Builders of machine tools and transfer lines need an AC servo motor that drives a ballscrew, pinion or gearbox directly from an existing amplifier. It runs in both directions, starts and stops all shift, and must turn smoothly at slow feed speeds. Coolant and dust reach it. The air is still and up to 40 °C, and nobody will service a fan.

The machine and cables are fixed. The motor mounts on a 220 mm square flange with a 200 h7 spigot, 4 mm high, and four M12 cap screws on a 235 mm circle. Its shaft end is 42 h6 x 110 mm, with a keyway for a 12 x 8 x 90 key and an M16 end thread. Cable plugs are MIL-DTL-5015, size 32-17 for power and 20-29 for position signals. Some users add a 45 x 62 x 8 lip seal, so its seat must be there. The body stays within the flange's square; only connectors and lifting points may rise above it. The motor is lifted by hoist.

The maker builds electric motors in batches. Its press frees only one piece per stroke.

| Item | Target or limit |
|---|---|
| Rated output | 11 kW: 70 Nm at 1500 rpm |
| Peak torque | 175 Nm |
| Top speed | 2000 rpm |
| Amplifier | three-phase, 200 V; 58.6 A continuous, 140 A peak |
| Load on shaft tip | 1760 N radial with 590 N axial, either way |
| Bearing life | 20,000 h |
| Position signal | 8192 pulses a turn, plus magnet position within 30 electrical degrees at power-up |
| Overall length | 500 mm |
| Height above shaft axis | 190 mm |
| Mass | 65 kg |
| Enclosure | IP67, shaft opening excepted |
| Volume | 2,000 a year |

The designer's answer:

## What the amplifier leaves open

The amplifier fixes the torque constant within a band. Peak torque needs at least 175 / 140 = 1.25 Nm/A with hot magnets. At 2000 rpm the line voltage that the motor generates is k x 209 / 1.73, which must stay well below 200 V with cold magnets. I aim for 1.3 Nm/A hot.

I take the frame at 100 °C, 80 K above assembly temperature, for every fit between steel and aluminium. Metal that hot burns at a touch, and no fan may cool it: the nameplate must carry the hot-surface sign, and the manual must tell machine builders to keep the motor out of reach.

## 70 Nm inside a 220 mm square

An induction rotor would avoid magnets, but it makes heat in the rotor, where still air cannot reach. I choose a permanent-magnet rotor.

The flange square and the corner bolts limit the diameter, so torque has to come from length. A core 195 mm outside, 122 mm in the bore and 170 mm long needs a shear stress in the gap of 70 / (2π x 0.061² x 0.17) = 17.6 kPa, reasonable without a fan.

The rotor has eight poles, each of four neodymium tiles 42 x 38 mm. At an estimated 0.81 T hot, a pole gives 0.81 x 0.038 x 0.168 = 5.2 mWb. A glass band brings the rotor to 120 mm, which leaves a gap of 1.0 mm.

The stator has 36 slots and 36 coils, each spanning four teeth. Each phase has four parallel paths of 31 turns. With a winding factor of 0.94 the constant is 12 x 31 x 0.94 x 0.0052 / √2 = 1.29 Nm/A. A turn is four 1.0 mm strands, so 58.6 A gives 58.6 / (4 x 3.14) = 4.7 A/mm².

## Smooth at feed speed

Thirty-six teeth and eight poles cog every 5°. Skewed slots would cure that but make winding harder. Instead, the magnet seats lie 1.25° off the key tongue of each rotor sheet, and half of the stack is turned over. The poles then step by 2.5°, half the cogging pitch, with one sheet shape.

Both sheets are stamped from 0.5 mm electrical steel. The press frees one piece per stroke, so rotor sheets have their own strip and do not come out of the stator's bore.

## A frame cut from one section

A cast frame would need a large mould and draft on every fin. An extrusion in 6063-T6 gives fins, top land and cut-away corners in one section; it is sawn to 264 mm, bored and tapped. The corner faces stand 10 mm from the M12 bolt centres, room for an 18 mm cap head but not for a washer. The fins run lengthwise, so with a horizontal shaft the rising air crosses them. That is the price of the extrusion, and whether the frame still keeps to 100 °C must be worked out before release.

Set screws would load the core at points. I shrink the housing on instead, with 0.3 mm on the diameter. Unequal expansion takes about 0.18 mm by 100 °C. The remaining 0.12 mm puts 43 MPa into the 7 mm wall and 3.1 MPa on the core; at a friction of 0.1 that holds about 3000 Nm, against 175 Nm needed.

The front flange and rear bracket are cast in gravity dies from A356 and turned. The smaller centre plate, pedestal and encoder cover are pressure die-cast in A380, with only their working faces, bores and screw holes machined.

## Carrying the pull at the shaft's tip

The bearing centres are 244.5 mm apart, and the tip stands 141.5 mm ahead of the front one. That bearing carries 1760 x (1 + 141.5 / 244.5) = 2780 N. With rotor weight, axial load and spring preload the equivalent load is about 3.2 kN. For 20,000 h at 2000 rpm it needs 3.2 x 2400^(1/3) = 43 kN of dynamic rating. A 6209 has about 33 kN; a 6309, with the same 45 mm bore, has about 53 kN.

The front bearing locates the shaft. Its outer ring is clamped between the flange's lip and a steel inner cover, which stands 0.3 mm clear of the flange's boss so that the screws load the ring. The rear 6208 slides in a steel liner against a 200 N wave spring, because the frame outgrows the shaft by about 0.2 mm between the bearings.

The shaft is C45, ground on its seats. At the front circlip groove, 42.5 mm across, the tip load bends it with 1760 x 129 = 227 Nm, or 30 MPa. Peak torque adds 12 MPa of shear, which makes 36 MPa combined. Even tripled by the notch, about 110 MPa, that stays below C45's fatigue strength of some 250 MPa.

## Reading position on a frame that grows

A code disc straight on the motor shaft would save two bearings. But the detector sits only 0.3 mm ahead of the disc, and at 100 °C the frame carries it back by 299 x 11.5e-6 x 80 = 0.28 mm. The disc would almost touch. So the encoder has its own short shaft, in two preloaded bearings, and a bellows coupling takes up the growth.

The glass disc has 2048 lines, which the detector multiplies by four. Three further tracks give the magnet position. A timer sends these tracks for 0.3 s after power-up, then the pulses and index, over the same three wire pairs. Two links, of four and five pins, join the boards, so the main board fits only one way.

## Water out, earth through

The spigots of the two end castings carry 2 mm O-rings. Gaskets of 1 mm nitrile are squeezed to 0.8 mm. Under the power receptacle, bare collars on the pedestal pass through both gaskets, so its screws clamp receptacle, pedestal and housing metal to metal. That limits the squeeze and earths the shell.

Three 14 mm² leads rise through a sleeved hole, with loops that let the receptacle lift for soldering. The earth pin has a braid to a lug on a bare pad of the housing. The nine encoder wires fold once inside the cover, so it comes off far enough to reach their plug.

The centre plate has the empty lip-seal seat. Connectors, bearings, springs, circlips and screws are bought.

## Getting a magnetised rotor in

1. The wound core goes into the hot housing from the front, down to a shoulder. The rear bracket follows.
2. The rotor is built with both bearings, flange and centre plate. A guide sleeve on the shaft's 30 mm rear neck keeps the magnets off the teeth as it slides in.
3. Coupling, leads, pedestal and power receptacle follow, then the encoder.
4. Direct current locks the rotor. The encoder's shaft is turned by a slot in its tail, and the coupling screw is tightened through a window in the mount.
5. Cover, eyebolts and labels finish it. The M8 eyebolts straddle the expected centre of mass. A single hook pulls them toward each other, which is across their rings as they now stand; shims under the collars must turn both rings into the line of that pull.

For service, the encoder comes out from behind without disturbing the rotor.

## Check against the brief

| Target | Verdict |
|---|---|
| 70 Nm at 1500 rpm | 54 A calculated against 58.6 A, but on an estimated field; current and continuous heating to be tested |
| 175 Nm | 136 A before saturation, little margin; field and saturation to be worked out, then to be tested |
| 2000 rpm | about 168 V generated cold; torque there to be tested |
| Shaft load | met in the shaft, 36 MPa nominal at the groove, about 110 with the notch, against some 250; hold of the hot front bearing seat to be tested |
| 20,000 h | fatigue life about 38,000 h at 2000 rpm; grease estimated at about 20,000 h on a 100 °C frame, no margin, to be tested |
| Position signal | pulses met: 2048 x 4 = 8192; three magnet tracks give 360 / 6 / 2 = 30° either way, at the limit before any phasing error, which must be worked out |
| Smooth slow running | to be tested |
| Length | met, 454 of 500 mm |
| Height above axis | met, 168 of 190 mm |
| Mass | met, estimated 57.5 of 65 kg |
| IP67 | to be tested |
| Machine, plug and seal sizes | met: flange 220, spigot 200 h7 x 4, M12 on 235, shaft 42 h6 x 110 with M16, keyway for the 12 x 8 x 90 key, plugs 32-17 and 20-29, seal seat 62 x 8 |
| Body within the flange's square | missed by the 0.2 mm labels on top; the land under them must be milled 0.3 mm lower, at the cost of one more cut |
| Lifting by hoist | not met until the rings are in line: two M8 eyebolts of about 80 kg each on a straight pull, but 80 kg for the pair at 45° |
| 2,000 a year | not shown: dedicated dies and one extruded section suit it, but 2000 x 680 sheets = 1.36 million strokes must be set against the press's hours |

Four weak spots remain. At 100 °C the front flange's seat outgrows the bearing by 100 x 11.5e-6 x 80 = 0.09 mm, so only the clamp holds the outer ring against the radial load. At a friction of 0.1 that takes 2780 / 0.1 = 28 kN, or 7 kN from each M6 screw, and their tightening must be set for it. Without a lip seal, only the bearing's own seals close the shaft opening; the manual must call for one where coolant reaches it. The winding has no temperature sensor, so overload protection rests with the amplifier, whose limit must be checked against the winding's heating. The gaskets under the encoder cover and its receptacle have no metal stops, so their squeeze depends on screw torque, which has yet to be specified.

## Eyebolts, hot frame and proud labels

The model below still shows the motor without these three corrections. All of them hold up release: the first two because people could be hurt, the third because the brief's limit is plain.

design.py (build123d, millimetres) builds the pieces and their assembly, and ends with product, the parts list, where each made piece names the folder of its shop programs. Its other words: bodies: what moves as one, the first standing still; joins: how the copies of a body hold; joints: a tree, each at 0 in the pose drawn; cables: drawn only; order: each copy with the way it comes from, and how far; show: about six seconds of the product at work; stands: false if it is held, hung or bolted down; mounted: what a wall, door or bench holds; in_place: wound, tied or threaded where it sits; carries: the load of its use; yearly: how many are made in a year; spec: the ratings, loads, sizes and flows of such a product; drives: what moves each axis; tools: tool points with their payload; tolerances: datums, sizes and fits that matter, by piece. Part 1 of 2:

FILE: design.py
"""AC servo motor, 11 kW, 70 Nm at 1500 rpm, 200 V class, with a 220 mm flange and an optical encoder.

The shaft lies along x, and x = 0 is the mounting face. Round pieces are built about their own Z, which points
to the shaft's tip; their Y points up. Names that end in _x are places along the shaft.
"""
import math
from functools import cache

from build123d import *


# ---- Frame and fits
frame = 220
half = frame / 2
slip, register_slip, press, hot_press = 0.06, 0.1, 0.05, 0.08  # on diameter: off a small pilot, off a large one, onto a pressed piece, onto one that heat loosens
lead_in = 0.5
PITCH = {2: 0.4, 2.5: 0.45, 3: 0.5, 4: 0.7, 5: 0.8, 6: 1, 8: 1.25, 10: 1.5, 16: 2}
CORE_DRILL = {2: 1.6, 2.5: 2.05, 3: 2.5, 4: 3.3, 5: 4.2, 6: 5, 8: 6.8, 10: 8.5, 16: 14}
CLEARANCE = {2: 2.2, 2.5: 2.7, 3: 3.4, 4: 4.5, 6: 6.6, 10: 11, 12: 13.5}
drill_point, THROUGH = 140, 60
gasket_t, gasket_gap = 1, 0.8  # free and squeezed
cord_d, ring_stretch, rebate_h, rebate_l = 2, 2, 1.55, 3  # O-ring and its room in the housing
gravity_stock, die_stock, draft = 1.5, 0.5, 1.5

# ---- Housing
housing_x, housing_l = -20, 264
face_half, corner_start, root_r = 66.5, 85.5, 104.5
boss_edge, land_half, lone_fin, rail_edge = 42, 32, -41, -49
fin_first, fin_pitch, fin_count, fin_tip, fin_root, fin_top = 33, 8, 13, 2, 3.2, 109.5
flute_pitch, flute_w, flute_h = 1.5, 1.1, 0.25
extruded_bore, front_bore, rear_bore, seat_lead = 189, 196, 192, 3  # the core drops freely as far as its seat
tie_circle, tie_angle, tie_d, tie_l, tie_thread = 224, 60, 10, 30, 24
dowel_r, dowel_angle, dowel_d, dowel_l, dowel_in, dowel_hole_d, dowel_hole_l = 104, 55, 4, 10, 6, 4.2, 5
rear_dowel_angle = 64  # under a screw pad, where the rear bracket is thick enough for a blind hole
eye_spots, eye_d, eye_l, eye_thread = [(-105, -56), (-175, 56)], 8, 15, 17
eye_turns = (4, 14)
lead_hole_d = 34
earth_spot, earth_d, earth_l, earth_thread = (-221, 10), 5, 10, 9.2
earth_pad_w, earth_pad_l, bare_h = 14, 10, 0.3  # the earth lug and the pedestal's feet bear on milled metal that is masked from the paint
nameplate_x, nameplate, tag_x, tag, label_t = -136, (68, 54), -95, (10, 26), 0.2

# ---- Front flange: mates with the machine by a spigot 200 h7 and four M12 bolts on a 235 circle
corner_d, corner_t, side_t, pad_edge = 270, 10, 18, 47
mount_circle, mount_d, mount_boss_d = 235, CLEARANCE[12], 22
spigot_d, spigot_h, spigot_bore = 200, 4, 188
hub_d, recess_d, plate_x = 137, 126, -7
rib_count, rib_t, rib_x, pocket_x = 12, 4, 3, -5
tie_cbore_d, tie_cbore_h = 17.5, 11
cast_blend, cast_edge = 1.5, 1
web_x, lip_d, boss_d, boss_x, register_l, register_bore = -12, 90, 116, -40, 7, 180
inner_ribs, inner_rib_t, screw_post_d = 8, 5, 14

# ---- Centre plate and inner bearing cover
plate_d, plate_t, plate_circle, plate_screw_d, plate_screw_l = 124, 10, 110, 6, 45
plate_pocket_r, plate_pocket_h, plate_rib_t, plate_boss_d = (37, 57), 5, 7, 18
plate_cbore_d, plate_cbore_h = 11.5, 6.3
seal_seat_d, seal_seat_h = 62, 8  # for an ISO 6194 lip seal 45 x 62 x 8, which this version goes without
plate_bore, plate_pilot_d, plate_pilot_h, plate_relief_h = 48, 123, 3, 3
retainer_d, retainer_t, retainer_bore, retainer_gap = 121.5, 8, 55, 0.3
shank_cord_d, shank_seat_d, shank_seat_h = 1.5, 8.4, 2  # O-ring round each plate screw

# ---- Stator: 36 slots, two-layer lap winding in star
core_x, core_l, sheet_t = -62, 170, 0.5
sheet_count = round(core_l / sheet_t)
stator_d, stator_bore, notch_w, notch_h = 195, 122, 8, 3  # the notch lines the sheets up, and takes the key of the tool that lowers the core into the housing
shrink_fit = 0.3  # the housing goes on at 180 deg C; 0.12 is left at 100 deg C, which holds 3000 Nm, and it lets go only at 155 deg C
slots, tooth_w, slot_r, slot_mouth, tip_h, slot_corner = 36, 5.8, (63.5, 85), 3, 1.2, 2.5
liner_t, cuff_h = 0.25, 2
coil_r, coil_h = (65, 89), 30
layer_r, paper_h = 76, 24  # where the two layers meet, and how far the phase papers reach into the coil ends

# ---- Rotor: eight poles of four tiles
poles, tiles, magnet_w, magnet_d, flat_r, rotor_core_d, band_t, glue_gap = 8, 4, 38, 119, 52, 114, 0.5, 0.05
tile_l = 42  # four tiles go between the rings even if the stack is some sheets short
skew = 1.25  # the magnet seats lie so far off the tongue; half of the stack is turned over, which steps the poles by half the cogging pitch of 5 degrees
tongue_w, tongue_h = 10, 3.5
core_bore_band = [-0.06, 0.03]  # always tight on the ground seat
ring_d, ring_t, trim_circle, trim_d, trim_holes = 116, 6, 96, 6, 12

# ---- Shaft: end 42 h6 x 110 with a keyway for a DIN 6885 key 12 x 8, and a thread M16
tip_x, end_d, end_l, shoulder_r = 116, 42, 110, 1.2
key_w, key_h, key_l, key_angle = 12, 5, 96, 33
end_thread_d, end_thread_l = 16, 32
front_bearing, front_bearing_x = (45, 100, 25), -13  # ISO 15 size 6309
rear_bearing, rear_bearing_x = (40, 80, 18), -261  # ISO 15 size 6208
journal_band = [-0.008, 0.003]  # k5, from the journals as drawn
CIRCLIP = {40: (1.75, 1.85, 37.5), 45: (1.75, 1.85, 42.5)}  # DIN 471: thickness, groove's width and diameter
front_step_d, collar_d, collar_l, seat_d, rear_step_d = 54, 68, 6, 60, 48
neck_d, neck_l = 30, 8.5  # takes the sleeve that guides the magnetised rotor through the stator
stub_d, stub_l, flat_h, centre_l = 8, 7, 0.6, 2.6

# ---- Rear bracket
bracket_x = housing_x - housing_l
bracket_t, bracket_pad_t, bracket_pad_start, lock_washer_t = 5, 7, 88.5, 2.5
cover_seat_d, pilot_d, pilot_h, bracket_hole_d = 144, 81.6, 3, 56
liner_d, liner_l, liner_floor, liner_lip_d, liner_lip_t, rear_boss_d = 88, 23, 1, 68, 1, 102
liner_press, liner_play = 0.1, 0.05  # on diameter: it stays tight in a hot bracket, and the outer ring still slides once the fit has closed its bore
liner_pilot_l = 5  # leads it in, and keeps the boss's stiff root from closing its bore further
WAVE = dict(d=(70, 79), t=0.75, waves=4, room=3, preload=0.15)

# ---- Pedestal and receptacles, MIL-DTL-5015 sizes 32-17 and 20-29
power_x, pedestal_h, pedestal_foot, pedestal_shift, pedestal_top = -251, 31, (74, 61), 5, 57
pedestal_wall, pedestal_roof, pedestal_core_d, pedestal_hole_d, pedestal_boss_d = 3, 4, 46, 48.4, 13
stop_d, stop_seat_d = 8.5, 9  # bare collars through both gaskets: the screws clamp shell, pedestal and housing metal to metal, which earths them
POWER = dict(flange=57.2, holes=44.5, screw=4, thread=50.8, bore=45.2, front=22.2, rear_d=47.6, rear=7, insert=41, pin=5.7, cup=8, sunk=3.5)
SIGNAL = dict(flange=38.1, holes=29.4, screw=3, thread=31.75, bore=26.5, front=19, rear_d=28.6, rear=7, insert=24, pin=1.6, cup=2.4, sunk=7)
flange_t, thread_pitch, cup_l = 3.2, 25.4 / 18, 3
power_pins = [(7.3, 7.3), (7.3, -7.3), (-7.3, -7.3), (-7.3, 7.3)]  # A, B, C, D of insert 32-17, clockwise from the key as seen on the pins: U, V, W, earth
signal_pins = [(r * math.cos(2 * math.pi * k / n), r * math.sin(2 * math.pi * k / n)) for r, n in ((9, 11), (4.2, 6)) for k in range(n)]
power_screw_l, power_washer, pedestal_thread, signal_screw_l, signal_x = 45, (4.3, 9, 0.8), 10.5, 10, -317
sealing_washer, toothed_washer = (3.1, 7.5, 1), (5.3, 10, 0.6)
lug_d, lug_t, lug_l, barrel_d, barrel_l, lug_h, lug_angle = 12, 1.5, 23.8, 9, 10.5, 5, 242  # JIS C 2805 size R14-5
lead_d, braid_t, wire_d = 6, 2.5, 1.1

# ---- Encoder cover
rear_x, cover_d, cover_wall, tower_w, tower_h, tower_wall, signal_hole_d = -338, 89, 3.5, 43, 64, 5, 29.5
cover_circle, cover_screw_d, cover_screw_l, cover_thread, ear_d, ear_t = 104, 4, 14, 10, 12, 5
cover_fins, cover_fin_pitch, cover_fin_reach = 6, 10, (53, 49)

# ---- Encoder
encoder_d, mount_bore, mount_l, access_d, access_angle = 76, 60, 26, 12, 120
encoder_circle, encoder_angles, encoder_screw_d, encoder_screw_l = 68, (60, 180, 290), 3, 35  # unevenly spaced, so that it goes on one way only
deck_t, deck_rim_t, deck_pilot_h, deck_hub_d, small_bearing = 5, 3, 2, 20, (6, 13, 5)
snap_ring, snap_groove_w = (11, 13.6, 1), 1.1  # bore ring SB 13 between the outer rings
SMALL_WAVE = dict(d=(6.2, 9.5), t=0.1, waves=3, room=0.6, preload=0.04)
e_clip_groove, e_clip_d, e_clip_t = 5, 11, 0.7  # DIN 6799
disc_d, disc_bore, disc_t, disc_seat_d, disc_play, track_r = 44, 8, 1, 16, 0.2, 19
chip_w, chip_h, read_gap = 5, 0.9, 0.3  # from the disc's chrome to the detector's reticle: the beam blurs a line pitch of 0.058 by 0.02
tail_d, tail_slot_w, tail_slot_h = 5, 1, 1.2  # a screwdriver turns the disc by this tail to phase it to the magnets
coupling_d, coupling_l, coupling_grip, coupling_screws, coupling_screw_d, coupling_screw_l = 16, 16, 6, (3, 13), 3, 4
dust_d, dust_wall, dust_h, dust_boss_d, board_circle, board_screw_d, board_screw_l = 60, 2, 8.5, 5.5, 53, 2.5, 16
led_d, led_h, led_rim_d, led_rim_t, led_pitch, holder_w, holder_h = 4.7, 4.6, 5.4, 1, 2.54, 8.2, 3.5  # TO-46
holder_neck_w = 5.6  # where the emitter's holder passes between the board links
board_t, sensor_t, sensor_r, sensor_w, sensor_y = 1.2, 1, 27.6, 30.6, -14.5
sensor_circle, sensor_angles, sensor_hole_d, sensor_screw_d, sensor_screw_l = 50, (240, 300), 2.4, 2, 5  # beside the disc, with play to shift the detector onto the tracks
link_pitch, link_offset, link_y = 1.27, 6.8, -23.9
link_nets = ["W", "V", "U", "GND"], ["GND", "+5V", "A", "B", "Z"]  # four pins and five, so that the main board goes on one way only
socket_pins, socket_pitch, socket_y, socket_size, plug_size = 9, 1.5, 15, (17.3, 6.1, 2), (13.4, 6.5, 1.4)

# ---- Places that follow from the sizes
core_end_x = core_x - core_l
front_middle_x, rear_middle_x = front_bearing_x - front_bearing[2] / 2, rear_bearing_x - rear_bearing[2] / 2
ring_bore = seat_d + press - hot_press
deck_x = bracket_x - bracket_pad_t - mount_l
sensor_x = deck_x - deck_t
disc_x = sensor_x - sensor_t - chip_h - read_gap
board_x = sensor_x - dust_h
cover_x = bracket_x - bracket_pad_t - gasket_gap
cover_l = cover_x - rear_x
neck_x = bracket_x - neck_l
stub_x = neck_x - stub_l
coupling_x = stub_x + coupling_grip
pedestal_z = frame + gasket_gap
power_z = pedestal_z + pedestal_h + gasket_gap
signal_z = half + tower_h + gasket_gap
UP, DOWN = (Align.CENTER, Align.CENTER, Align.MIN), (Align.CENTER, Align.CENTER, Align.MAX)


def polar(r, angle):
    return r * math.cos(math.radians(angle)), r * math.sin(math.radians(angle))


def circle_of(d, count, start):
    return [polar(d / 2, start + 360 * k / count) for k in range(count)]


def square_of(pitch):
    return [(a * pitch / 2, b * pitch / 2) for a, b in ((1, 1), (-1, 1), (-1, -1), (1, -1))]


def quarter_turned(points, turns):
    for _ in range(turns):
        points = [(-y, x) for x, y in points]
    return points


tie_spots = circle_of(tie_circle, 4, tie_angle)
dowel_spot, rear_dowel_spot = polar(dowel_r, dowel_angle), polar(dowel_r, rear_dowel_angle)
mount_spots = circle_of(mount_circle, 4, 45)
plate_spots = circle_of(plate_circle, 4, 45)
cover_spots = circle_of(cover_circle, 4, 45)
encoder_spots = [polar(encoder_circle / 2, angle) for angle in encoder_angles]
sensor_spots = [polar(sensor_circle / 2, angle) for angle in sensor_angles]
board_spots = circle_of(board_circle, 4, 45)
trim_spots = circle_of(trim_circle, trim_holes, 0)
link_pins, link_centres = [len(nets) for nets in link_nets], (-link_offset, link_offset - link_pitch / 2)  # the fifth pin stands inboard, away from the screw
link_spots = [[(x + link_pitch * (k - (pins - 1) / 2), link_y) for k in range(pins)] for x, pins in zip(link_centres, link_pins)]
socket_spots = [(socket_pitch * (k - (socket_pins - 1) / 2), socket_y) for k in range(socket_pins)]
led_spots = [(side * led_pitch / 2, -track_r) for side in (-1, 1)]


# ---- Sketches and cutters that several pieces use
def outline(points, plane=Plane.XY):
    """A sketch through the points; a third number rounds that corner."""
    with BuildSketch() as sketch:
        Polygon(*(p[:2] for p in points), align=None)
        for x, y, radius in (p for p in points if len(p) > 2):
            fillet(sketch.vertices().sort_by_distance((x, y, 0))[0], radius)
    return plane * sketch.sketch


def turned(points):
    """A body of revolution about Z through (radius, z) points."""
    with BuildPart() as body:
        revolve(outline(points, Plane.XZ), Axis.Z)
    return body.part


def drafted(sketch, start, end, angle=draft):
    """The sketch drawn from z = start to z = end, narrowing by the draft."""
    face = sketch.face().translate((0, 0, start))
    return Solid.extrude_taper(face if face.normal_at().Z * (end - start) > 0 else -face, (0, 0, end - start), angle)


def point_h(d):
    return d / 2 / math.tan(math.radians(drill_point / 2))


def drill_depth(d, thread):
    """Full-diameter depth of the core hole under a blind thread."""
    return thread + 2 * PITCH[d]


def blind_hole(d, depth):
    return turned([(0, 0), (d / 2, 0), (d / 2, -depth), (0, -depth - point_h(d))])


def tapped_hole(d, thread):
    core, depth = CORE_DRILL[d], drill_depth(d, thread)
    return turned([(0, 0), (d / 2, 0), (d / 2, -thread), (core / 2, -thread), (core / 2, -depth), (0, -depth - point_h(core))])


def facing_back(spots, z):
    """Places for holes that enter a face which looks toward -Z."""
    return [Location((x, y, z), (180, 0, 0)) for x, y in spots]


def cross_outline(reach=half):
    """The housing's section without fins: a square whose corners are cut away for the mounting bolts."""
    side = [(face_half, corner_start), (face_half, reach), (-face_half, reach), (-face_half, corner_start)]
    radii = [3, 1.5, 1.5, 3] * 4
    return outline([(*p, r) for p, r in zip((p for k in range(4) for p in quarter_turned(side, k)), radii)])


def screw_pads(inner, start=80, reach=half):
    """The four lands under the M10 screws."""
    pad = [(inner, start), (face_half, start), (face_half, reach), (inner, reach)]
    return [outline([(*p, r) if r else p for p, r in zip(quarter_turned(pad, k), (0, 0, 1.5, 0))]) for k in range(4)]


# ---- Housing
def fluted(start, end, margin=1.2):
    """Points from start toward end along a face with fine grooves; the metal lies on the left."""
    a, b = Vector(start), Vector(end)
    along, length = (b - a).normalized(), (b - a).length
    inward, count = Vector(-along.Y, along.X), int((length - 2 * margin) / flute_pitch)
    points = [a]
    for k in range(count):
        middle = a + along * (length / 2 + flute_pitch * (k - (count - 1) / 2))
        points += [middle - along * flute_w / 2, middle + inward * flute_h, middle + along * flute_w / 2]
    return [(p.X, p.Y) for p in points]


def groove(right, left):
    """The floor between two fins, which follows the round wall, with its corners eased."""
    floor = lambda x: math.sqrt(root_r**2 - x**2)
    return [(right, floor(right) + 0.9), (right - 0.9, floor(right - 0.9)), (left + 0.9, floor(left + 0.9)), (left, floor(left) + 0.9)]


def fin(x):
    return [(x + fin_tip / 2, fin_top - 0.6), (x + fin_tip / 2 - 0.6, fin_top), (x - fin_tip / 2 + 0.6, fin_top), (x - fin_tip / 2, fin_top - 0.6)]


def housing_outline():
    """The extrusion's outside, anticlockwise: the top with its land and rails, then three finned faces."""
    boss = [*fluted((face_half, corner_start), (face_half, half - 1)), (face_half, half - 1),
            *fluted((face_half - 1, half), (boss_edge + 0.6, half)), (boss_edge + 0.6, half), (boss_edge, half - 0.6)]
    corner = fluted((-face_half, corner_start), (-corner_start, face_half))
    top = [*boss, *groove(boss_edge, land_half), (land_half, half - 0.6), (land_half - 0.6, half), (0.6 - land_half, half), (-land_half, half - 0.6),
           *groove(-land_half, lone_fin + fin_root / 2), *fin(lone_fin), *groove(lone_fin - fin_root / 2, rail_edge), (rail_edge, half - 0.6),
           *fluted((rail_edge - 0.6, half), (1 - face_half, half)), (1 - face_half, half), *fluted((-face_half, half - 1), (-face_half, corner_start)), *corner]
    finned, edge = list(boss), boss_edge
    for x in (fin_first - fin_pitch * k for k in range(fin_count)):
        finned += [*groove(edge, x + fin_root / 2), *fin(x)]
        edge = x - fin_root / 2
    finned += [(edge, corner_start + face_half + edge), *corner[1:]]
    return top + [p for k in (1, 2, 3) for p in quarter_turned(finned, k)]


def on_top(x, y):
    """A place on the housing's top face, in the housing's own frame."""
    return Location((y, half, x - housing_x), (-90, 0, 0))


pedestal_spots = [(power_x + x, y) for x, y in square_of(POWER["holes"])]
earth_pad = [(earth_spot[0] + x, earth_spot[1] + y) for x, y in ((0, 0), polar(earth_pad_l, lug_angle))]
front_rebate_r, rear_rebate_r, seat_z = front_bore / 2 + rebate_h, rear_bore / 2 + rebate_h, core_x + 1 - housing_x
housing_bore = [(front_rebate_r + lead_in, 0), (front_rebate_r, -lead_in), (front_rebate_r, -rebate_l), (front_bore / 2 + 0.3, -rebate_l), (front_bore / 2, -rebate_l - 0.3),
                (front_bore / 2, seat_z + seat_lead), (stator_d / 2, seat_z), (stator_d / 2, core_end_x - housing_x), (rear_bore / 2, core_end_x - housing_x)]
housing_rear_mouth = [(rear_rebate_r + lead_in, -housing_l), (rear_rebate_r, lead_in - housing_l), (rear_rebate_r, rebate_l - housing_l),
                      (rear_bore / 2 + 0.3, rebate_l - housing_l), (rear_bore / 2, rebate_l + 0.3 - housing_l)]


def make_housing():
    with BuildPart() as housing:
        extrude(outline(housing_outline()), housing_l, dir=(0, 0, -1))
        add(turned([(0, 0), *housing_bore, *housing_rear_mouth[::-1], (0, -housing_l)]), mode=Mode.SUBTRACT)
        with Locations(*tie_spots, *facing_back(tie_spots, -housing_l)):
            add(tapped_hole(tie_d, tie_thread), mode=Mode.SUBTRACT)
        with Locations(dowel_spot, *facing_back([rear_dowel_spot], -housing_l)):
            add(blind_hole(dowel_d, dowel_in + 1), mode=Mode.SUBTRACT)
        with Locations(on_top(power_x, 0)):
            Cylinder(lead_hole_d / 2, 20, align=DOWN, mode=Mode.SUBTRACT)
        with Locations(*(on_top(*spot) for spot in pedestal_spots)):
            Cylinder(stop_seat_d / 2, bare_h, align=DOWN, mode=Mode.SUBTRACT)
        with BuildSketch(Plane.ZX.offset(half)):
            SlotArc(Edge.make_line(*((x - housing_x, y) for x, y in earth_pad)), earth_pad_w)
        extrude(amount=-bare_h, mode=Mode.SUBTRACT)
        for spots, d, thread in ((eye_spots, eye_d, eye_thread), (pedestal_spots, POWER["screw"], pedestal_thread), ([earth_spot], earth_d, bare_h + earth_thread)):
            with Locations(*(on_top(*spot) for spot in spots)):
                add(tapped_hole(d, thread), mode=Mode.SUBTRACT)
    return housing.part


# ---- Front flange
def sector(inner, outer, angle, rib, radius, boss=None):
    """A pocket from the X axis to the angle, between two ribs; a boss may bite into it."""
    with BuildSketch() as pocket:
        Circle(outer)
        Circle(inner, mode=Mode.SUBTRACT)
        Polygon((0, 0), (2 * outer, 0), polar(2 * outer, angle), align=None, mode=Mode.INTERSECT)
        for turn in (0, angle):
            Rectangle(4 * outer, rib, rotation=turn, mode=Mode.SUBTRACT)
        if boss:
            with Locations(boss[0]):
                Circle(boss[1] / 2, mode=Mode.SUBTRACT)
        fillet(pocket.vertices(), radius)
    return pocket.sketch


def pocket_of(sketch, top, floor, angle, radius):
    with BuildPart() as pocket:
        add(drafted(sketch, top, floor, angle))
        fillet(pocket.faces().sort_by(Axis.Z)[0 if floor < top else -1].edges(), radius)
    return pocket.part


def rib(inner, outer, floor, top, root=2):
    """A drafted rib along X, filleted into the floor that it stands on."""
    sunk, foot = floor - math.copysign(1, top - floor), inner_rib_t / 2 + root + 0.5
    side = [(foot, sunk), (foot, floor), (inner_rib_t / 2, floor, root), (inner_rib_t / 2 - 0.3, top, 1)]
    with BuildPart() as web:
        extrude(outline([*side, *((-p[0], *p[1:]) for p in side[::-1])], Plane.YZ.offset(inner)), outer - inner, dir=(1, 0, 0))
    return web.part


def lobe(d, reach):
    """A round boss at the origin that runs along X into a wall."""
    with BuildSketch() as sketch:
        Circle(d / 2)
        with Locations((reach / 2, 0)):
            Rectangle(abs(reach), d)
    return sketch.sketch


def round_boss(d, start, end, angle=2):
    return turned([(0, start), (d / 2, start), (d / 2 - abs(end - start) * math.tan(math.radians(angle)), end), (0, end)])


register_d = front_bore - register_slip
flange_front = [(spigot_d / 2, 0), (spigot_d / 2, spigot_h - lead_in), (spigot_d / 2 - lead_in, spigot_h)]
flange_recess = [(recess_d / 2 + 0.3, spigot_h), (recess_d / 2, spigot_h - 0.3), (recess_d / 2, plate_x + plate_pilot_h + 1), (plate_pilot_d / 2, plate_x + plate_pilot_h - 0.5),
                 (plate_pilot_d / 2, plate_x), (lip_d / 2 + lead_in, plate_x), (lip_d / 2, plate_x - lead_in)]
flange_seat = [(front_bearing[1] / 2 + lead_in, boss_x), (front_bearing[1] / 2, boss_x + lead_in), (front_bearing[1] / 2, front_bearing_x), (lip_d / 2, front_bearing_x)]
flange_register = [(register_d / 2, housing_x), (register_d / 2, housing_x - register_l + 1), (register_d / 2 - 0.6, housing_x - register_l)]


@cache
def front_flange_casting():
    s = gravity_stock
    face, seat, end, boss_r = spigot_h + s, housing_x - s, housing_x - register_l - s, mount_boss_d / 2 + 0.2
    with BuildSketch() as square:
        Rectangle(frame, frame)
        Circle(corner_d / 2, mode=Mode.INTERSECT)
        fillet(square.vertices(), 8)
    with BuildPart() as casting:
        with Locations((0, 0, s)):
            Box(frame + 40, frame + 40, s + corner_t, align=DOWN)
        add(drafted(cross_outline(half + 10), s, -side_t))
        fillet(casting.faces().filter_by(Plane.XY).filter_by_position(Axis.Z, -corner_t, -corner_t)[0].inner_wires()[0].edges(), cast_blend)
        add([drafted(pad, s, seat) for pad in screw_pads(pad_edge, reach=half + 10)])
        add(drafted(square.sketch, s, seat), mode=Mode.INTERSECT)
        ears = casting.faces().filter_by(Plane.XY).filter_by_position(Axis.Z, -corner_t, -corner_t)
        fillet([e for e in ears.edges().filter_by(GeomType.CIRCLE) if e.radius > half], cast_edge)
        with PolarLocations(mount_circle / 2, 4, 45):
            add(drafted(lobe(mount_boss_d, -mount_boss_d), -corner_t + 1, seat, 2))
            add(turned([(0, -corner_t + 1), (boss_r + 2, -corner_t + 1), (boss_r + 2, -corner_t), (boss_r, -corner_t, cast_blend), (boss_r - 0.4, seat), (0, seat)]))
        Cylinder(spigot_d / 2 - 2, 100, mode=Mode.SUBTRACT)
        add(turned([(root_r + 1, s), (spigot_d / 2 + s + 0.2, s, 1.5), (spigot_d / 2 + s, face), (spigot_bore / 2 + 0.1, face), (spigot_bore / 2, rib_x), (hub_d / 2, rib_x), (hub_d / 2 - 0.1, face),
                    (recess_d / 2 - s, face), (plate_pilot_d / 2 - s, plate_x + s, 2), (lip_d / 2 - s, plate_x + s), (lip_d / 2 - s + 0.3, front_bearing_x - s),
                    (front_bearing[1] / 2 - s - 0.8, front_bearing_x - s, 2), (front_bearing[1] / 2 - s, boss_x - s), (boss_d / 2, boss_x - s), (boss_d / 2 + 1, web_x, 3),
                    (register_bore / 2, web_x, 3), (register_bore / 2 + 0.7, end), (register_d / 2 + s, end), (register_d / 2 + s + 0.3, seat, 1.5), (root_r, seat)]))
        with PolarLocations(0, rib_count):
            add(pocket_of(sector(hub_d / 2, spigot_bore / 2, 360 / rib_count, rib_t, 3), rib_x, pocket_x, 3, 2), mode=Mode.SUBTRACT)
        with PolarLocations(0, inner_ribs):
            add(rib(boss_d / 2 - 3, register_bore / 2 + 3, web_x, housing_x))
        with PolarLocations(plate_circle / 2, 4, 45):
            add(round_boss(screw_post_d, web_x + 1, boss_x - s))
    return casting.part


def make_front_flange():
    with BuildPart() as flange:
        add(front_flange_casting())
        add(turned([(0, 10), (140, 10), (140, 0), *flange_front, *flange_recess, *flange_seat[::-1], (70, boss_x), (70, -THROUGH), (0, -THROUGH)]), mode=Mode.SUBTRACT)
        add(turned([(140, -40), (140, housing_x), *flange_register, (80, housing_x - register_l), (80, -40)]), mode=Mode.SUBTRACT)
        with Locations(*mount_spots):
            Hole(mount_d / 2, THROUGH)
        with Locations(*tie_spots):
            CounterBoreHole(CLEARANCE[tie_d] / 2, tie_cbore_d / 2, tie_cbore_h, THROUGH)
        with Locations(*((*spot, plate_x) for spot in plate_spots)):
            CounterBoreHole(CLEARANCE[plate_screw_d] / 2, shank_seat_d / 2, shank_seat_h, THROUGH)
        with Locations(*facing_back([dowel_spot], housing_x)):
            add(blind_hole(dowel_hole_d, dowel_hole_l), mode=Mode.SUBTRACT)
    return flange.part


# ---- Centre plate: z = 0 is the face that lies in the flange's recess
plate_pilot_r = (plate_pilot_d - register_slip) / 2
plate_back = [(plate_pilot_r - lead_in, 0), (plate_pilot_r, lead_in), (plate_pilot_r, plate_pilot_h), (plate_pilot_r + 1, plate_pilot_h + 1)]
plate_seat = [(seal_seat_d / 2 + lead_in, plate_t), (seal_seat_d / 2, plate_t - lead_in), (seal_seat_d / 2, plate_t - seal_seat_h), (plate_bore / 2, plate_t - seal_seat_h)]


@cache
def centre_plate_casting():
    s = die_stock
    pocket = pocket_of(sector(*plate_pocket_r, 45, plate_rib_t, 2.2, (plate_spots[0], plate_boss_d)), plate_t, plate_t - plate_pocket_h, 8, 1.2)
    inner, outer = seal_seat_d / 2 + 2, plate_pocket_r[1]
    with BuildPart() as relief:  # cored out behind the ribs
        add(turned([(inner, -s), (outer, -s), (outer - 0.5, plate_relief_h, 1.2), (inner + 0.5, plate_relief_h, 1.2)]))
        with Locations(*plate_spots):
            add(round_boss(plate_boss_d - 2, plate_relief_h + 0.5, -s - 0.5, 8), mode=Mode.SUBTRACT)
    with BuildPart() as casting:
        add(turned([(plate_d / 2, -s), (plate_d / 2 - 0.4, plate_t, 0.8), (seal_seat_d / 2 - s + 0.2, plate_t), (seal_seat_d / 2 - s - 0.25, plate_t - seal_seat_h + s, 1),
                    (plate_bore / 2 - s + 0.1, plate_t - seal_seat_h + s), (plate_bore / 2 - s - 0.1, -s)]))
        add(relief.part, mode=Mode.SUBTRACT)
        with PolarLocations(0, 4):
            add([pocket, pocket.mirror(Plane.XZ)], mode=Mode.SUBTRACT)
        with Locations(*plate_spots):
            add(turned([(0, plate_t), (plate_cbore_d / 2, plate_t), (plate_cbore_d / 2 - 0.3, plate_t - plate_cbore_h, 0.5), (0, plate_t - plate_cbore_h)]), mode=Mode.SUBTRACT)
    return casting.part


def make_centre_plate():
    with BuildPart() as plate:
        add(centre_plate_casting())
        add(turned([(0, plate_t), *plate_seat, (plate_bore / 2, 0), *plate_back, (70, plate_pilot_h), (70, -10), (0, -10)]), mode=Mode.SUBTRACT)
        with Locations(*plate_spots):
            Hole(CLEARANCE[plate_screw_d] / 2, THROUGH)
    return plate.part


# ---- Inner bearing cover: it stands clear of the flange's boss, so that its rim presses the outer ring against the lip
retainer_rim_h, retainer_rim_r = front_bearing_x - front_bearing[2] - boss_x + retainer_gap, front_bearing[1] / 2 - 0.1
retainer_outside = [(retainer_rim_r - lead_in, retainer_rim_h), (retainer_rim_r, retainer_rim_h - lead_in), (retainer_rim_r, 0), (retainer_d / 2 - lead_in, 0), (retainer_d / 2, -lead_in)]
retainer_inside = [(lip_d / 2, retainer_rim_h), (lip_d / 2, 0), (retainer_bore / 2 + lead_in, 0), (retainer_bore / 2, -lead_in)]
retainer_back = [[(r - way * lead_in, -retainer_t), (r, lead_in - retainer_t)] for r, way in ((retainer_d / 2, 1), (retainer_bore / 2, -1))]


def make_bearing_cover():
    with BuildPart() as cover:
        add(turned([*retainer_outside, *retainer_back[0][::-1], *retainer_back[1], *retainer_inside[::-1]]))
        with Locations(*plate_spots):
            Hole(plate_screw_d / 2, THROUGH)
    return cover.part


# ---- Shaft: z = 0 lies in the mounting face, and both keyways look toward +Y
rear_ring_x, rear_clip_x = core_end_x - ring_t, rear_bearing_x - rear_bearing[2]
shoulder_x, collar_x, seat_end_x = tip_x - end_l, core_x + ring_t, rear_ring_x - 8
seat_r, front_r, rear_r = (seat_d + press) / 2, front_bearing[0] / 2 + 0.005, rear_bearing[0] / 2 + 0.005  # the journals are k5
key_floor, tongue_floor, tongue_way_w, tongue_way_x, stub_flat_x = end_d / 2 - key_h, seat_d / 2 - tongue_h - 0.5, tongue_w + 0.1, core_x + tongue_w / 2, coupling_x - 1
shaft_front = [(end_d / 2 - 1, tip_x), (end_d / 2, tip_x - 1), (end_d / 2, shoulder_x, shoulder_r), (front_r, shoulder_x), (front_r, front_bearing_x - front_bearing[2], 0.8),
               (front_step_d / 2 - lead_in, front_bearing_x - front_bearing[2]), (front_step_d / 2, front_bearing_x - front_bearing[2] - lead_in), (front_step_d / 2, collar_x + collar_l, 2),
               (collar_d / 2 - lead_in, collar_x + collar_l), (collar_d / 2, collar_x + collar_l - lead_in)]
shaft_rear = [(stub_d / 2 - lead_in, stub_x), (stub_d / 2, stub_x + lead_in), (stub_d / 2, neck_x, 0.8), (neck_d / 2 - 1, neck_x), (neck_d / 2, neck_x + 1),
              (neck_d / 2, bracket_x, 0.8), (rear_r - 1, bracket_x), (rear_r, bracket_x + 1),
              (rear_r, rear_bearing_x, 0.8), (rear_step_d / 2 - lead_in, rear_bearing_x), (rear_step_d / 2, rear_bearing_x + lead_in), (rear_step_d / 2, seat_end_x, 2),
              (seat_r - 0.7, seat_end_x), (seat_r, seat_end_x + 1.5), (seat_r, collar_x), (collar_d / 2, collar_x)]
clip_grooves = [(CIRCLIP[d][2] / 2, *sorted((x, x + way * CIRCLIP[d][1]))) for d, x, way in ((front_bearing[0], front_bearing_x, 1), (rear_bearing[0], rear_clip_x, -1))]
end_mouth_d = 17


def make_shaft():
    with BuildPart() as shaft:
        add(turned([(0, tip_x), *shaft_front, *shaft_rear[::-1], (centre_l * math.tan(math.radians(30)), stub_x), (0, stub_x + centre_l)]))
        for r, start, end in clip_grooves:
            add(turned([(r, start), (r + 2, start), (r + 2, end), (r, end)]), mode=Mode.SUBTRACT)
        for floor, width, closed, opened in ((key_floor, key_w, tip_x - key_l, tip_x + key_w), (tongue_floor, tongue_way_w, tongue_way_x, seat_end_x - tongue_w)):
            with BuildSketch(Plane.XZ.offset(-floor)):
                with Locations((0, (closed + opened) / 2)):
                    SlotOverall(abs(opened - closed), width, rotation=90)
            extrude(amount=-10, mode=Mode.SUBTRACT)
        with Locations((0, stub_d / 2 - flat_h + 2, stub_flat_x)):  # flat for the coupling's screw
            Box(stub_d, 4, stub_l, align=DOWN, mode=Mode.SUBTRACT)
        with Locations((0, 0, tip_x)):
            add(tapped_hole(end_thread_d, end_thread_l), mode=Mode.SUBTRACT)
            add(turned([(0, 0), (end_mouth_d / 2, 0), (0, -end_mouth_d / 2)]), mode=Mode.SUBTRACT)
    return shaft.part


# ---- Stator
first_slot, notch_floor = 180 / slots, stator_d / 2 - notch_h  # a tooth lies under the notch
notch = [(-notch_w / 2, notch_floor, 0.5), (notch_w / 2, notch_floor, 0.5), (notch_w / 2, stator_d / 2 + 1), (-notch_w / 2, stator_d / 2 + 1)]


def slot_side(r, inset=0):
    """Half the slot's width at r, between teeth of even width."""
    angle = math.pi / slots
    return r * math.tan(angle) - (tooth_w / 2 + inset) / math.cos(angle)


def slot_body(inset):
    inner, outer = slot_r[0] + inset, slot_r[1] - inset
    return [(inner, -slot_side(inner, inset)), (outer, -slot_side(outer, inset), slot_corner - inset), (outer, slot_side(outer, inset), slot_corner - inset), (inner, slot_side(inner, inset))]


def slot_outline():
    mouth = [(stator_bore / 2 + tip_h, slot_mouth / 2), (stator_bore / 2 - 1, slot_mouth / 2)]
    return [*slot_body(0), *mouth, *((x, -y) for x, y in mouth[::-1])]


def make_stator_lamination():
    with BuildPart() as sheet:
        with BuildSketch():
            Circle((stator_d + shrink_fit) / 2)
            Circle(stator_bore / 2, mode=Mode.SUBTRACT)
            add(outline(notch), mode=Mode.SUBTRACT)
            with PolarLocations(0, slots, first_slot):
                add(outline(slot_outline()), mode=Mode.SUBTRACT)
        extrude(amount=sheet_t)
    return sheet.part


def coil_sides():
    """The two bundles in each slot, inside the liner and either side of the separator."""
    with BuildSketch() as slot:
        add(outline(slot_body(0.03 + liner_t)))
        with Locations((layer_r, 0)):
            Rectangle(liner_t, 20, mode=Mode.SUBTRACT)
    with BuildSketch() as sides:
        with PolarLocations(0, slots, first_slot):
            add(slot.sketch)
    return sides.sketch


def phase_papers():
    """Where the papers lie between the two layers, from each end of the core out into the coil ends."""
    with BuildPart() as papers:
        with BuildSketch(Plane.XY.offset(-paper_h), Plane.XY.offset(core_l)):
            for r, mode in ((layer_r + liner_t / 2, Mode.ADD), (layer_r - liner_t / 2, Mode.SUBTRACT)):
                RegularPolygon(r, slots, major_radius=False, mode=mode)
        extrude(amount=paper_h)
    return papers.part


def make_slot_insulation():
    """The liners with their wedges and cuffs, a separator between the layers of each slot, and the phase papers."""
    with BuildPart() as insulation:
        with BuildSketch(Plane.XY.offset(-0.5), Plane.XY.offset(core_l)):
            Circle(slot_r[1] + cuff_h)
            Circle(slot_r[0] - 1, mode=Mode.SUBTRACT)
        extrude(amount=0.5)
        with BuildSketch():
            with PolarLocations(0, slots, first_slot):
                add(outline(slot_body(0.03)))
        extrude(amount=core_l)
        extrude(coil_sides().translate((0, 0, -1)), core_l + 2, dir=(0, 0, 1), mode=Mode.SUBTRACT)
        add(phase_papers())
    return insulation.part


def make_winding():
    """36 coils that span four teeth, as bundles in the slots and two laced coil ends; each turn is four strands of 1 mm.

    A phase has four parallel paths, each of a pair of coils of 10 turns and a single coil of 11.
    """
    coil_end = turned([(coil_r[0], 4, 5), (coil_r[1], 4, 9), (coil_r[1], coil_h, 10), (coil_r[0], coil_h, 10)])
    with BuildPart() as winding:
        extrude(coil_sides().translate((0, 0, -coil_h / 2)), core_l + coil_h, dir=(0, 0, 1))
        add([coil_end.translate((0, 0, core_l)), coil_end.mirror(Plane.XY)])
        add(phase_papers(), mode=Mode.SUBTRACT)
    return winding.part


# ---- Rotor
def rotor_face():
    with BuildSketch() as face:
        Circle(rotor_core_d / 2)
        Circle(seat_d / 2, mode=Mode.SUBTRACT)
        with PolarLocations(flat_r + 5, poles, skew):  # a seat for each row of magnets
            Rectangle(10, magnet_w + 0.2, mode=Mode.SUBTRACT)
        with Locations((0, seat_d / 2)):  # the tongue that keys it to the shaft
            RectangleRounded(tongue_w, 2 * tongue_h, 0.5)
    return face.sketch


def make_rotor_lamination():
    return cut_from_sheet(rotor_face(), sheet_t)


def make_magnet():
    with BuildPart() as magnet:
        with BuildSketch():
            Circle(magnet_d / 2)
            with Locations((flat_r + glue_gap + 10, 0)):
                Rectangle(20, magnet_w, mode=Mode.INTERSECT)
        extrude(amount=tile_l)
    return magnet.part


def tube(bore, outside, length, edge=0):
    with BuildPart() as ring:
        with BuildSketch():
            Circle(outside / 2)
            Circle(bore / 2, mode=Mode.SUBTRACT)
        extrude(amount=length)
        if edge:
            chamfer(ring.edges().filter_by(GeomType.CIRCLE), edge)
    return ring.part


def make_magnet_band():
    return tube(magnet_d, magnet_d + 2 * band_t, core_l)


def make_balance_ring():
    """The rear one is shrunk on against the pressed stack, at whatever height that has."""
    with BuildPart() as ring:
        add(tube(ring_bore, ring_d, ring_t, lead_in))
        with Locations(*trim_spots):  # opened up as needed to balance the rotor
            Hole(trim_d / 2, THROUGH)
    return ring.part


# ---- Rear bracket: z = 0 is the face on the housing
rear_register_d = rear_bore - register_slip
bracket_register = [(rear_register_d / 2 - 0.6, register_l), (rear_register_d / 2, register_l - 1), (rear_register_d / 2, 0)]
bracket_seat = [(liner_d / 2 + lead_in, liner_floor + liner_l), (liner_d / 2, liner_floor + liner_l - lead_in), (liner_d / 2, liner_floor), (bracket_hole_d / 2, liner_floor)]
bracket_pilot = [(pilot_d / 2 - lead_in, -bracket_pad_t - pilot_h), (pilot_d / 2, lead_in - bracket_pad_t - pilot_h), (pilot_d / 2, -bracket_pad_t)]
bracket_socket = [(encoder_d / 2 + lead_in, -bracket_pad_t - pilot_h), (encoder_d / 2, lead_in - bracket_pad_t - pilot_h), (encoder_d / 2, -bracket_pad_t), (bracket_hole_d / 2, -bracket_pad_t)]


@cache
def rear_bracket_casting():
    s = gravity_stock
    back, top = -bracket_pad_t - s, liner_floor + liner_l + s
    with BuildPart() as casting:
        add(drafted(cross_outline(), s, -bracket_t))
        add([drafted(pad, s, back) for pad in screw_pads(boss_edge, bracket_pad_start)])
        Cylinder(rear_register_d / 2 - 2, 100, mode=Mode.SUBTRACT)
        add(turned([(root_r, s), (rear_register_d / 2 + s + 0.3, s, 1.5), (rear_register_d / 2 + s, register_l + s), (register_bore / 2, register_l + s), (register_bore / 2 - 0.4, 0, 3),
                    (rear_boss_d / 2 + 1, 0, 3), (rear_boss_d / 2, top), (liner_d / 2 - s, top), (liner_d / 2 - s - 0.9, liner_floor + s, 2), (0, liner_floor + s),
                    (0, back), (encoder_d / 2 - s - 0.2, back, 1.5), (encoder_d / 2 - s, back - pilot_h), (pilot_d / 2 + s, back - pilot_h), (pilot_d / 2 + s + 0.2, back, 1.5),
                    (cover_seat_d / 2, back), (cover_seat_d / 2 + 2, -bracket_t, 2), (root_r - 1, -bracket_t)]))
        with PolarLocations(0, inner_ribs):
            add(rib(rear_boss_d / 2 - 3, register_bore / 2 + 3, 0, register_l - 1))
        with Locations(*cover_spots):
            add(round_boss(ear_d, -1, register_l + 1))
    return casting.part


def make_rear_bracket():
    with BuildPart() as bracket:
        add(rear_bracket_casting())
        add(turned([(80, 40), (80, register_l), *bracket_register, (140, 0), (140, 40)]), mode=Mode.SUBTRACT)
        add(turned([(0, 40), (70, 40), (70, liner_floor + liner_l), *bracket_seat, *bracket_socket[::-1], *bracket_pilot, (140, -bracket_pad_t), (140, -20), (0, -20)]), mode=Mode.SUBTRACT)
        with Locations(*tie_spots):
            Hole(CLEARANCE[tie_d] / 2, THROUGH)
        with Locations(rear_dowel_spot):
            add(blind_hole(dowel_hole_d, dowel_hole_l), mode=Mode.SUBTRACT)
        with Locations(*encoder_spots):
            Hole(encoder_screw_d / 2, THROUGH)
        with Locations(*facing_back(cover_spots, -bracket_pad_t)):
            add(tapped_hole(cover_screw_d, cover_thread), mode=Mode.SUBTRACT)
    return bracket.part


liner_bore, liner_od, liner_pilot_r, liner_edge = rear_bearing[1] + liner_play, liner_d + liner_press, (liner_d - register_slip) / 2, 0.6
liner_front = ([(liner_od / 2 - liner_edge, liner_l), (liner_od / 2, liner_l - liner_edge)],
               [(liner_bore / 2 + liner_edge, liner_l), (liner_bore / 2, liner_l - liner_edge), (liner_bore / 2, liner_lip_t), (liner_lip_d / 2, liner_lip_t)])
liner_back = ([(liner_pilot_r - liner_edge, 0), (liner_pilot_r, liner_edge), (liner_pilot_r, liner_pilot_l), (liner_od / 2, liner_pilot_l + 1)],
              [(liner_lip_d / 2 + 0.3, 0), (liner_lip_d / 2, 0.3)])


def make_bearing_liner():
    """The wave spring stands on its lip, and so keeps it seated when the bracket is hot."""
    return turned([*liner_front[0], *liner_back[0][::-1], *liner_back[1], *liner_front[1][::-1]])


# ---- Pedestal: z is up, and the origin lies under the receptacle's centre
def pedestal_section(z, inset):
    share = z / pedestal_h
    length, width = (foot + (pedestal_top - foot) * share - 2 * inset for foot in pedestal_foot)
    with BuildSketch(Plane.XY.offset(z)) as section:
        with Locations((pedestal_shift * (1 - share), 0)):
            RectangleRounded(length, width, 2.5 if inset else 3)
    return section.sketch


def pedestal_post(x, y):
    """The post round a screw, run out into the side wall, and at the rear into the corner."""
    r, side = pedestal_boss_d / 2, math.copysign(1, y)
    back = x - 12 if x < 0 else x + r
    front = x + r if x < 0 else x - r
    return outline([(front, y - side * r, r - 0.5), (back, y - side * r, r - 0.5), (back, y + side * 12), (front, y + side * 12)])


stop_ends = -gasket_gap - bare_h, pedestal_h + gasket_gap


@cache
def pedestal_casting():
    low, roof, foot = -die_stock, pedestal_h - pedestal_roof, stop_ends[0] - die_stock
    with BuildPart() as room:
        loft([pedestal_section(low, pedestal_wall), pedestal_section(roof, pedestal_wall)], ruled=True)
        for spot in square_of(POWER["holes"]):
            add(drafted(pedestal_post(*spot), roof + 1, low - 1, 1.5), mode=Mode.SUBTRACT)
        fillet(room.faces().sort_by(Axis.Z)[-1].edges(), 0.8)
    with BuildPart() as casting:
        loft([pedestal_section(low, 0), pedestal_section(pedestal_h + die_stock, 0)], ruled=True)
        add(room.part, mode=Mode.SUBTRACT)
        add(round_boss(pedestal_core_d + 0.6, pedestal_h + die_stock, roof, 4), mode=Mode.SUBTRACT)
        with Locations(*square_of(POWER["holes"])):  # the posts end in collars, and are cored from below
            for start, end in ((low, foot), (pedestal_h, stop_ends[1] + die_stock)):
                add(round_boss(stop_d + 2 * die_stock + 0.2, start, end, 5))
            add(round_boss(6.3, foot, roof - 3, 1.7), mode=Mode.SUBTRACT)
    return casting.part


def make_pedestal():
    with BuildPart() as milled:
        Box(100, 100, pedestal_h, align=UP)
        with Locations(*((*spot, stop_ends[0]) for spot in square_of(POWER["holes"]))):
            Cylinder(stop_d / 2, stop_ends[1] - stop_ends[0], align=UP)
    with BuildPart() as pedestal:
        add(pedestal_casting())
        add(milled.part, mode=Mode.INTERSECT)
        Hole(pedestal_hole_d / 2, THROUGH)
        with Locations(*square_of(POWER["holes"])):
            Hole(CLEARANCE[POWER["screw"]] / 2, THROUGH)
    return pedestal.part

# ---- Encoder cover: z = 0 is the face on its gasket
tower_cast_h = tower_h + die_stock + cover_l * math.tan(math.radians(draft))


def keyhole(wall, roof, ears=False):
    """The cover's section: a drum with the receptacle's tower on top."""
    with BuildSketch() as section:
        Circle(cover_d / 2 - wall)
        Rectangle(tower_w - 2 * wall, tower_cast_h - roof, align=(Align.CENTER, Align.MIN))
        if ears:
            for angle in (45, 135):
                SlotCenterToCenter(cover_circle, ear_d, rotation=angle)
        fillet([v for v in section.vertices() if math.hypot(v.X, v.Y) < cover_d / 2 + 0.1 or v.Y > cover_d / 2], 2.5)
    return section.sketch


def cover_fin(y, z, reach, t):
    return outline([(-reach, y - t / 2, 0.8), (reach, y - t / 2, 0.8), (reach, y + t / 2, 0.8), (-reach, y + t / 2, 0.8)], Plane.XY.offset(z))


@cache
def encoder_cover_casting():
    with BuildPart() as casting:
        add(drafted(keyhole(0, 0), die_stock, -cover_l))
        fillet(casting.faces().sort_by(Axis.Z)[0].edges(), 1)
        for angle in range(45, 360, 90):
            with BuildSketch(mode=Mode.PRIVATE) as ear:
                SlotCenterPoint(polar(cover_circle / 2 - 6, angle), polar(cover_circle / 2, angle), ear_d)
            add(drafted(ear.sketch, die_stock, -ear_t, 3))
        for y in (cover_fin_pitch * (k - (cover_fins - 1) / 2) for k in range(cover_fins)):
            loft([cover_fin(y, die_stock, cover_fin_reach[0], 3.8), cover_fin(y, 2 - cover_l, cover_fin_reach[1], 2)], ruled=True)
        add(pocket_of(keyhole(cover_wall, tower_wall + 1.5), die_stock, 3 - cover_l, draft, 1), mode=Mode.SUBTRACT)
        add(tower_core(), mode=Mode.SUBTRACT)
    return casting.part


def on_tower(x, y):
    return Location((y, tower_h, signal_x + x - cover_x), (-90, 0, 0))


def tower_core():
    """The tapered pin that cores the receptacle's hole."""
    return on_tower(0, 0) * round_boss(signal_hole_d + 2, 60, -tower_wall - 2, 1.5)


def make_encoder_cover():
    with BuildPart() as cover:
        add(encoder_cover_casting())
        Box(140, 2 * tower_h, cover_l + 1, align=DOWN, mode=Mode.INTERSECT)
        with Locations(*cover_spots):
            Hole(CLEARANCE[cover_screw_d] / 2, THROUGH)
        with Locations(on_tower(0, 0)):
            Cylinder(signal_hole_d / 2, 10, align=DOWN, mode=Mode.SUBTRACT)
        with Locations(*(on_tower(*spot) for spot in square_of(SIGNAL["holes"]))):
            Cylinder(SIGNAL["screw"] / 2, 10, align=DOWN, mode=Mode.SUBTRACT)
    return cover.part


# ---- Encoder
access_z = bracket_x - bracket_pad_t - coupling_x + coupling_screws[1]
mount_od = encoder_d - slip


def make_encoder_mount():
    with BuildPart() as mount:
        add(tube(mount_bore, mount_od, mount_l, lead_in))
        with Locations(*encoder_spots):
            Hole(CLEARANCE[encoder_screw_d] / 2, THROUGH)
        with BuildSketch(Plane(origin=(0, 0, mount_l - access_z), z_dir=(*polar(1, access_angle), 0))):  # way in to the coupling's screw
            Circle(access_d / 2)
        extrude(amount=encoder_d, mode=Mode.SUBTRACT)
    return mount.part


deck_hub_h, deck_pilot_r, deck_bore_r = small_bearing[2] + snap_ring[2] / 2, (mount_bore - slip) / 2, small_bearing[1] / 2 + 0.01
deck_front = [(deck_hub_d / 2 - 0.3, deck_hub_h), (deck_hub_d / 2, deck_hub_h - 0.3), (deck_hub_d / 2, deck_pilot_h), (deck_pilot_r - lead_in, deck_pilot_h),
              (deck_pilot_r, deck_pilot_h - lead_in), (deck_pilot_r, 0), (encoder_d / 2 - 0.3, 0), (encoder_d / 2, -0.3)]
deck_back = [(dust_d / 2 + 0.2, -deck_t), (dust_d / 2 + 0.5, 0.3 - deck_t), (dust_d / 2 + 0.5, -deck_rim_t), (encoder_d / 2 - 0.3, -deck_rim_t), (encoder_d / 2, 0.3 - deck_rim_t)]
deck_mouths = [[(deck_bore_r + 0.3, z), (deck_bore_r, z + step)] for z, step in ((deck_hub_h, -0.3), (-deck_t, 0.3))]


def make_encoder_housing():
    """One bore takes both bearings, either side of a ring in its middle."""
    with BuildPart() as housing:
        add(turned([*deck_front, *deck_back[::-1], *deck_mouths[1], *deck_mouths[0][::-1]]))
        Cylinder(snap_ring[1] / 2, snap_groove_w, mode=Mode.SUBTRACT)
        for spots, d in ((encoder_spots, CLEARANCE[encoder_screw_d]), (board_spots, board_screw_d), (sensor_spots, sensor_screw_d)):
            with Locations(*spots):
                Hole(d / 2, THROUGH)
    return housing.part


spindle_x = deck_x - deck_hub_h  # the shoulder on the rear inner ring
spindle_l, disc_z, tail_z = coupling_x - coupling_l + coupling_grip - spindle_x, disc_x - spindle_x, board_x - board_t - 0.8 - spindle_x
spindle_seat_r, spindle_r = small_bearing[0] / 2 + 0.002, small_bearing[0] / 2 - 0.004  # k5 in the rear ring; g5 in the front one, which the wave washer pushes
e_clip_z, disc_spigot_r = 2 * deck_hub_h + SMALL_WAVE["room"], (disc_bore - disc_play) / 2
e_groove = e_clip_z - 0.05, e_clip_z + e_clip_t
spindle_front = [(spindle_r - 0.3, spindle_l), (spindle_r, spindle_l - 0.3), (spindle_r, deck_hub_h), (spindle_seat_r, small_bearing[2]), (spindle_seat_r, 0),
                 (disc_bore / 2, 0), (disc_bore / 2, disc_z + 1), (disc_seat_d / 2, disc_z + 1)]
spindle_back = [(tail_d / 2 - 0.3, tail_z), (tail_d / 2, tail_z + 0.3), (tail_d / 2, disc_z - 2), (disc_spigot_r - 0.3, disc_z - 2), (disc_spigot_r, disc_z - 1.7), (disc_spigot_r, disc_z), (disc_seat_d / 2, disc_z)]


def make_encoder_shaft():
    """Its coupling end is plain round, so that the coupling's screw locks it at any angle."""
    with BuildPart() as shaft:
        add(turned([(0, spindle_l), *spindle_front, *spindle_back[::-1], (0, tail_z)]))
        add(turned([(e_clip_groove / 2, e_groove[0]), (e_clip_groove, e_groove[0]), (e_clip_groove, e_groove[1]), (e_clip_groove / 2, e_groove[1])]), mode=Mode.SUBTRACT)
        with Locations((0, 0, tail_z)):
            Box(2 * tail_d, tail_slot_w, tail_slot_h, align=UP, mode=Mode.SUBTRACT)
    return shaft.part


def make_code_disc():
    """While its glue is wet, it is pushed about on the spigot under a microscope until its tracks run true within 0.005."""
    return tube(disc_bore, disc_d, disc_t)


def make_detector():
    with BuildPart() as chip:
        Box(chip_w, chip_w, chip_h - 0.4, align=UP)
        Box(chip_w - 1.5, chip_w - 1, chip_h, align=UP)  # glass lid with the reticle
    return chip.part


def make_coupling():
    """Bellows coupling; z = 0 is its end on the motor's shaft."""
    folds = [p for z in (5.5, 7, 8.5, 10) for p in ((7.5, -z + 0.2), (7.5, -z - 0.5), (5.5, -z - 0.5), (5.5, -z - 1.3))][:-2]
    with BuildPart() as coupling:
        add(turned([(stub_d / 2, 0), (coupling_d / 2, 0), (coupling_d / 2, -5.3), *folds, (coupling_d / 2, -10.5), (coupling_d / 2, -coupling_l),
                    (small_bearing[0] / 2, -coupling_l), (small_bearing[0] / 2, coupling_grip - coupling_l), (4.5, coupling_grip - coupling_l), (4.5, -coupling_grip), (stub_d / 2, -coupling_grip)]))
        with BuildSketch(Plane.XZ):
            with Locations(*((0, -z) for z in coupling_screws)):
                Circle(coupling_screw_d / 2)
        extrude(amount=-coupling_d, mode=Mode.SUBTRACT)
    return coupling.part


def make_dust_ring():
    """Closes the disc in, and carries the emitter and the main board; z = 0 is the face under the board."""
    inner = dust_d / 2 - dust_wall
    with BuildSketch() as holder:
        with Locations((0, -track_r)):
            Circle(holder_w / 2)
            Rectangle(holder_neck_w, inner + 1 - track_r, align=(Align.CENTER, Align.MAX))
        fillet(holder.vertices().filter_by_position(Axis.Y, -inner, -track_r - 1), 1)
    with BuildPart() as ring:
        add(turned([(inner, 0), (dust_d / 2, 0), (dust_d / 2 - 0.2, dust_h), (inner + 0.2, dust_h)]))
        with PolarLocations(board_circle / 2, 4, 45):
            add(drafted(lobe(dust_boss_d, inner + 0.8 - board_circle / 2), 0, dust_h, 1))
        add(drafted(holder.sketch, 0, holder_h, 1))
        fillet([e for e in ring.edges() if e.bounding_box().size.Z > holder_h - 0.1 and abs(math.hypot(e.center().X, e.center().Y) - inner) < 0.3 and abs(e.center().Y) > 1], 0.6)
        with Locations((0, -track_r)):
            add(round_boss(led_rim_d + 0.3, 0, led_rim_t, 2), mode=Mode.SUBTRACT)
            add(round_boss(led_d + 0.2, 0, holder_h, 1), mode=Mode.SUBTRACT)
        with Locations(*board_spots):
            add(round_boss(CLEARANCE[board_screw_d] + 0.3, 0, dust_h, 0.6), mode=Mode.SUBTRACT)
    return ring.part


# The boards' Z points to the motor's rear, so their X runs against that of the round pieces.
def make_main_board():
    with BuildPart() as board:
        with BuildSketch():
            Circle(dust_d / 2)
            for spots, d in (([(0, 0)], tail_d + 0.6), (board_spots, CLEARANCE[board_screw_d]), (link_spots[0] + link_spots[1], 0.65), (led_spots, 0.7)):
                with Locations(*spots):
                    Circle(d / 2, mode=Mode.SUBTRACT)
        extrude(amount=board_t)
    return board.part


def make_detector_board():
    with BuildPart() as board:
        with BuildSketch():
            Circle(sensor_r)
            with Locations((0, sensor_y)):
                Rectangle(sensor_w, sensor_r, align=(Align.CENTER, Align.MAX), mode=Mode.INTERSECT)
            with Locations(*sensor_spots):
                Circle(sensor_hole_d / 2, mode=Mode.SUBTRACT)
        extrude(amount=sensor_t)
    return board.part


def make_board_link(pins):
    with BuildPart() as link:
        Box(pins * link_pitch, 2.1, 1.7, align=UP)
        with GridLocations(link_pitch, 0, pins, 1):
            Box(0.4, 0.4, dust_h - sensor_t + board_t + 1, align=UP)
    return link.part


def make_emitter():
    """A point source behind a collimating lens, on an insulating pad."""
    lens_r, lens_h = 2, 1
    with BuildPart() as led:
        add(turned([(0, 0), (led_rim_d / 2, 0), (led_rim_d / 2, led_rim_t), (led_d / 2, led_rim_t), (led_d / 2, led_h - lens_h), (0, led_h - lens_h)]))
        radius = (lens_r**2 + lens_h**2) / (2 * lens_h)
        with Locations((0, 0, led_h - lens_h)):
            Sphere(radius, arc_size1=math.degrees(math.acos(lens_r / radius)), align=UP)
        with GridLocations(led_pitch, 0, 2, 1):
            Box(0.4, 0.4, board_t + 1, align=DOWN)
    return led.part


plug_y, plug_z = socket_y + 1.75, 0.3


def make_encoder_socket():
    """Molex Pico-Lock, side entry; its mouth looks toward +Y."""
    with BuildPart() as socket:
        with Locations((0, socket_y + 0.25)):
            Box(*socket_size, align=UP)
        with Locations((0, plug_y, plug_z)):
            Box(*plug_size, align=UP, mode=Mode.SUBTRACT)
            Box(4, plug_size[1], socket_size[2], align=UP, mode=Mode.SUBTRACT)  # keyway
    return socket.part


def make_encoder_plug():
    with BuildPart() as plug:
        with Locations((0, plug_y, plug_z)):
            Box(plug_size[0] + press, *plug_size[1:], align=UP)
            Box(3.8, plug_size[1], socket_size[2] - plug_z, align=UP)  # key
    return plug.part


# ---- Gaskets and labels
def pedestal_gasket_face():
    r = pedestal_boss_d / 2 - 0.3
    with BuildSketch() as opening:
        add(pedestal_section(0, pedestal_wall + 0.5))
        with Locations(*square_of(POWER["holes"])):
            Circle(r, mode=Mode.SUBTRACT)
        for x, y in square_of(POWER["holes"]):
            with Locations((x if x > 0 else x - r, y + math.copysign(r, y))):
                Rectangle(2 * r, 2 * r, mode=Mode.SUBTRACT)
            if x < 0:
                with Locations((x - r, y), (x, y + math.copysign(r, y))):
                    Rectangle(2 * r, 2 * r, mode=Mode.SUBTRACT)
    with BuildSketch() as gasket:
        add(pedestal_section(0, -0.5))
        add(opening.sketch, mode=Mode.SUBTRACT)
        with Locations(*square_of(POWER["holes"])):
            Circle(stop_seat_d / 2, mode=Mode.SUBTRACT)
    return gasket.sketch


def receptacle_gasket_face(size):
    with BuildSketch() as gasket:
        RectangleRounded(size["flange"] + 1, size["flange"] + 1, 2)
        Circle(size["rear_d"] / 2 + 0.3, mode=Mode.SUBTRACT)
        with Locations(*square_of(size["holes"])):
            Circle((stop_seat_d if size is POWER else CLEARANCE[size["screw"]]) / 2, mode=Mode.SUBTRACT)
    return gasket.sketch


def cover_gasket_face():
    with BuildSketch() as gasket:
        add(keyhole(0, 0, ears=True))
        add(keyhole(cover_wall, tower_wall + 1.5), mode=Mode.SUBTRACT)
        with Locations(*cover_spots):
            Circle(CLEARANCE[cover_screw_d] / 2, mode=Mode.SUBTRACT)
    return gasket.sketch


def label_face(size):
    with BuildSketch() as label:
        RectangleRounded(*size, 1)
    return label.sketch


def cut_from_sheet(face, t):
    with BuildPart() as piece:
        extrude(face, t, dir=(0, 0, 1))
    return piece.part


def make_pedestal_gasket():
    return cut_from_sheet(pedestal_gasket_face(), gasket_t)


def make_power_gasket():
    return cut_from_sheet(receptacle_gasket_face(POWER), gasket_t)


def make_signal_gasket():
    return cut_from_sheet(receptacle_gasket_face(SIGNAL), gasket_t)


def make_cover_gasket():
    return cut_from_sheet(cover_gasket_face(), gasket_t)


def make_nameplate():
    return cut_from_sheet(label_face(nameplate), label_t)


def make_serial_label():
    return cut_from_sheet(label_face(tag), label_t)
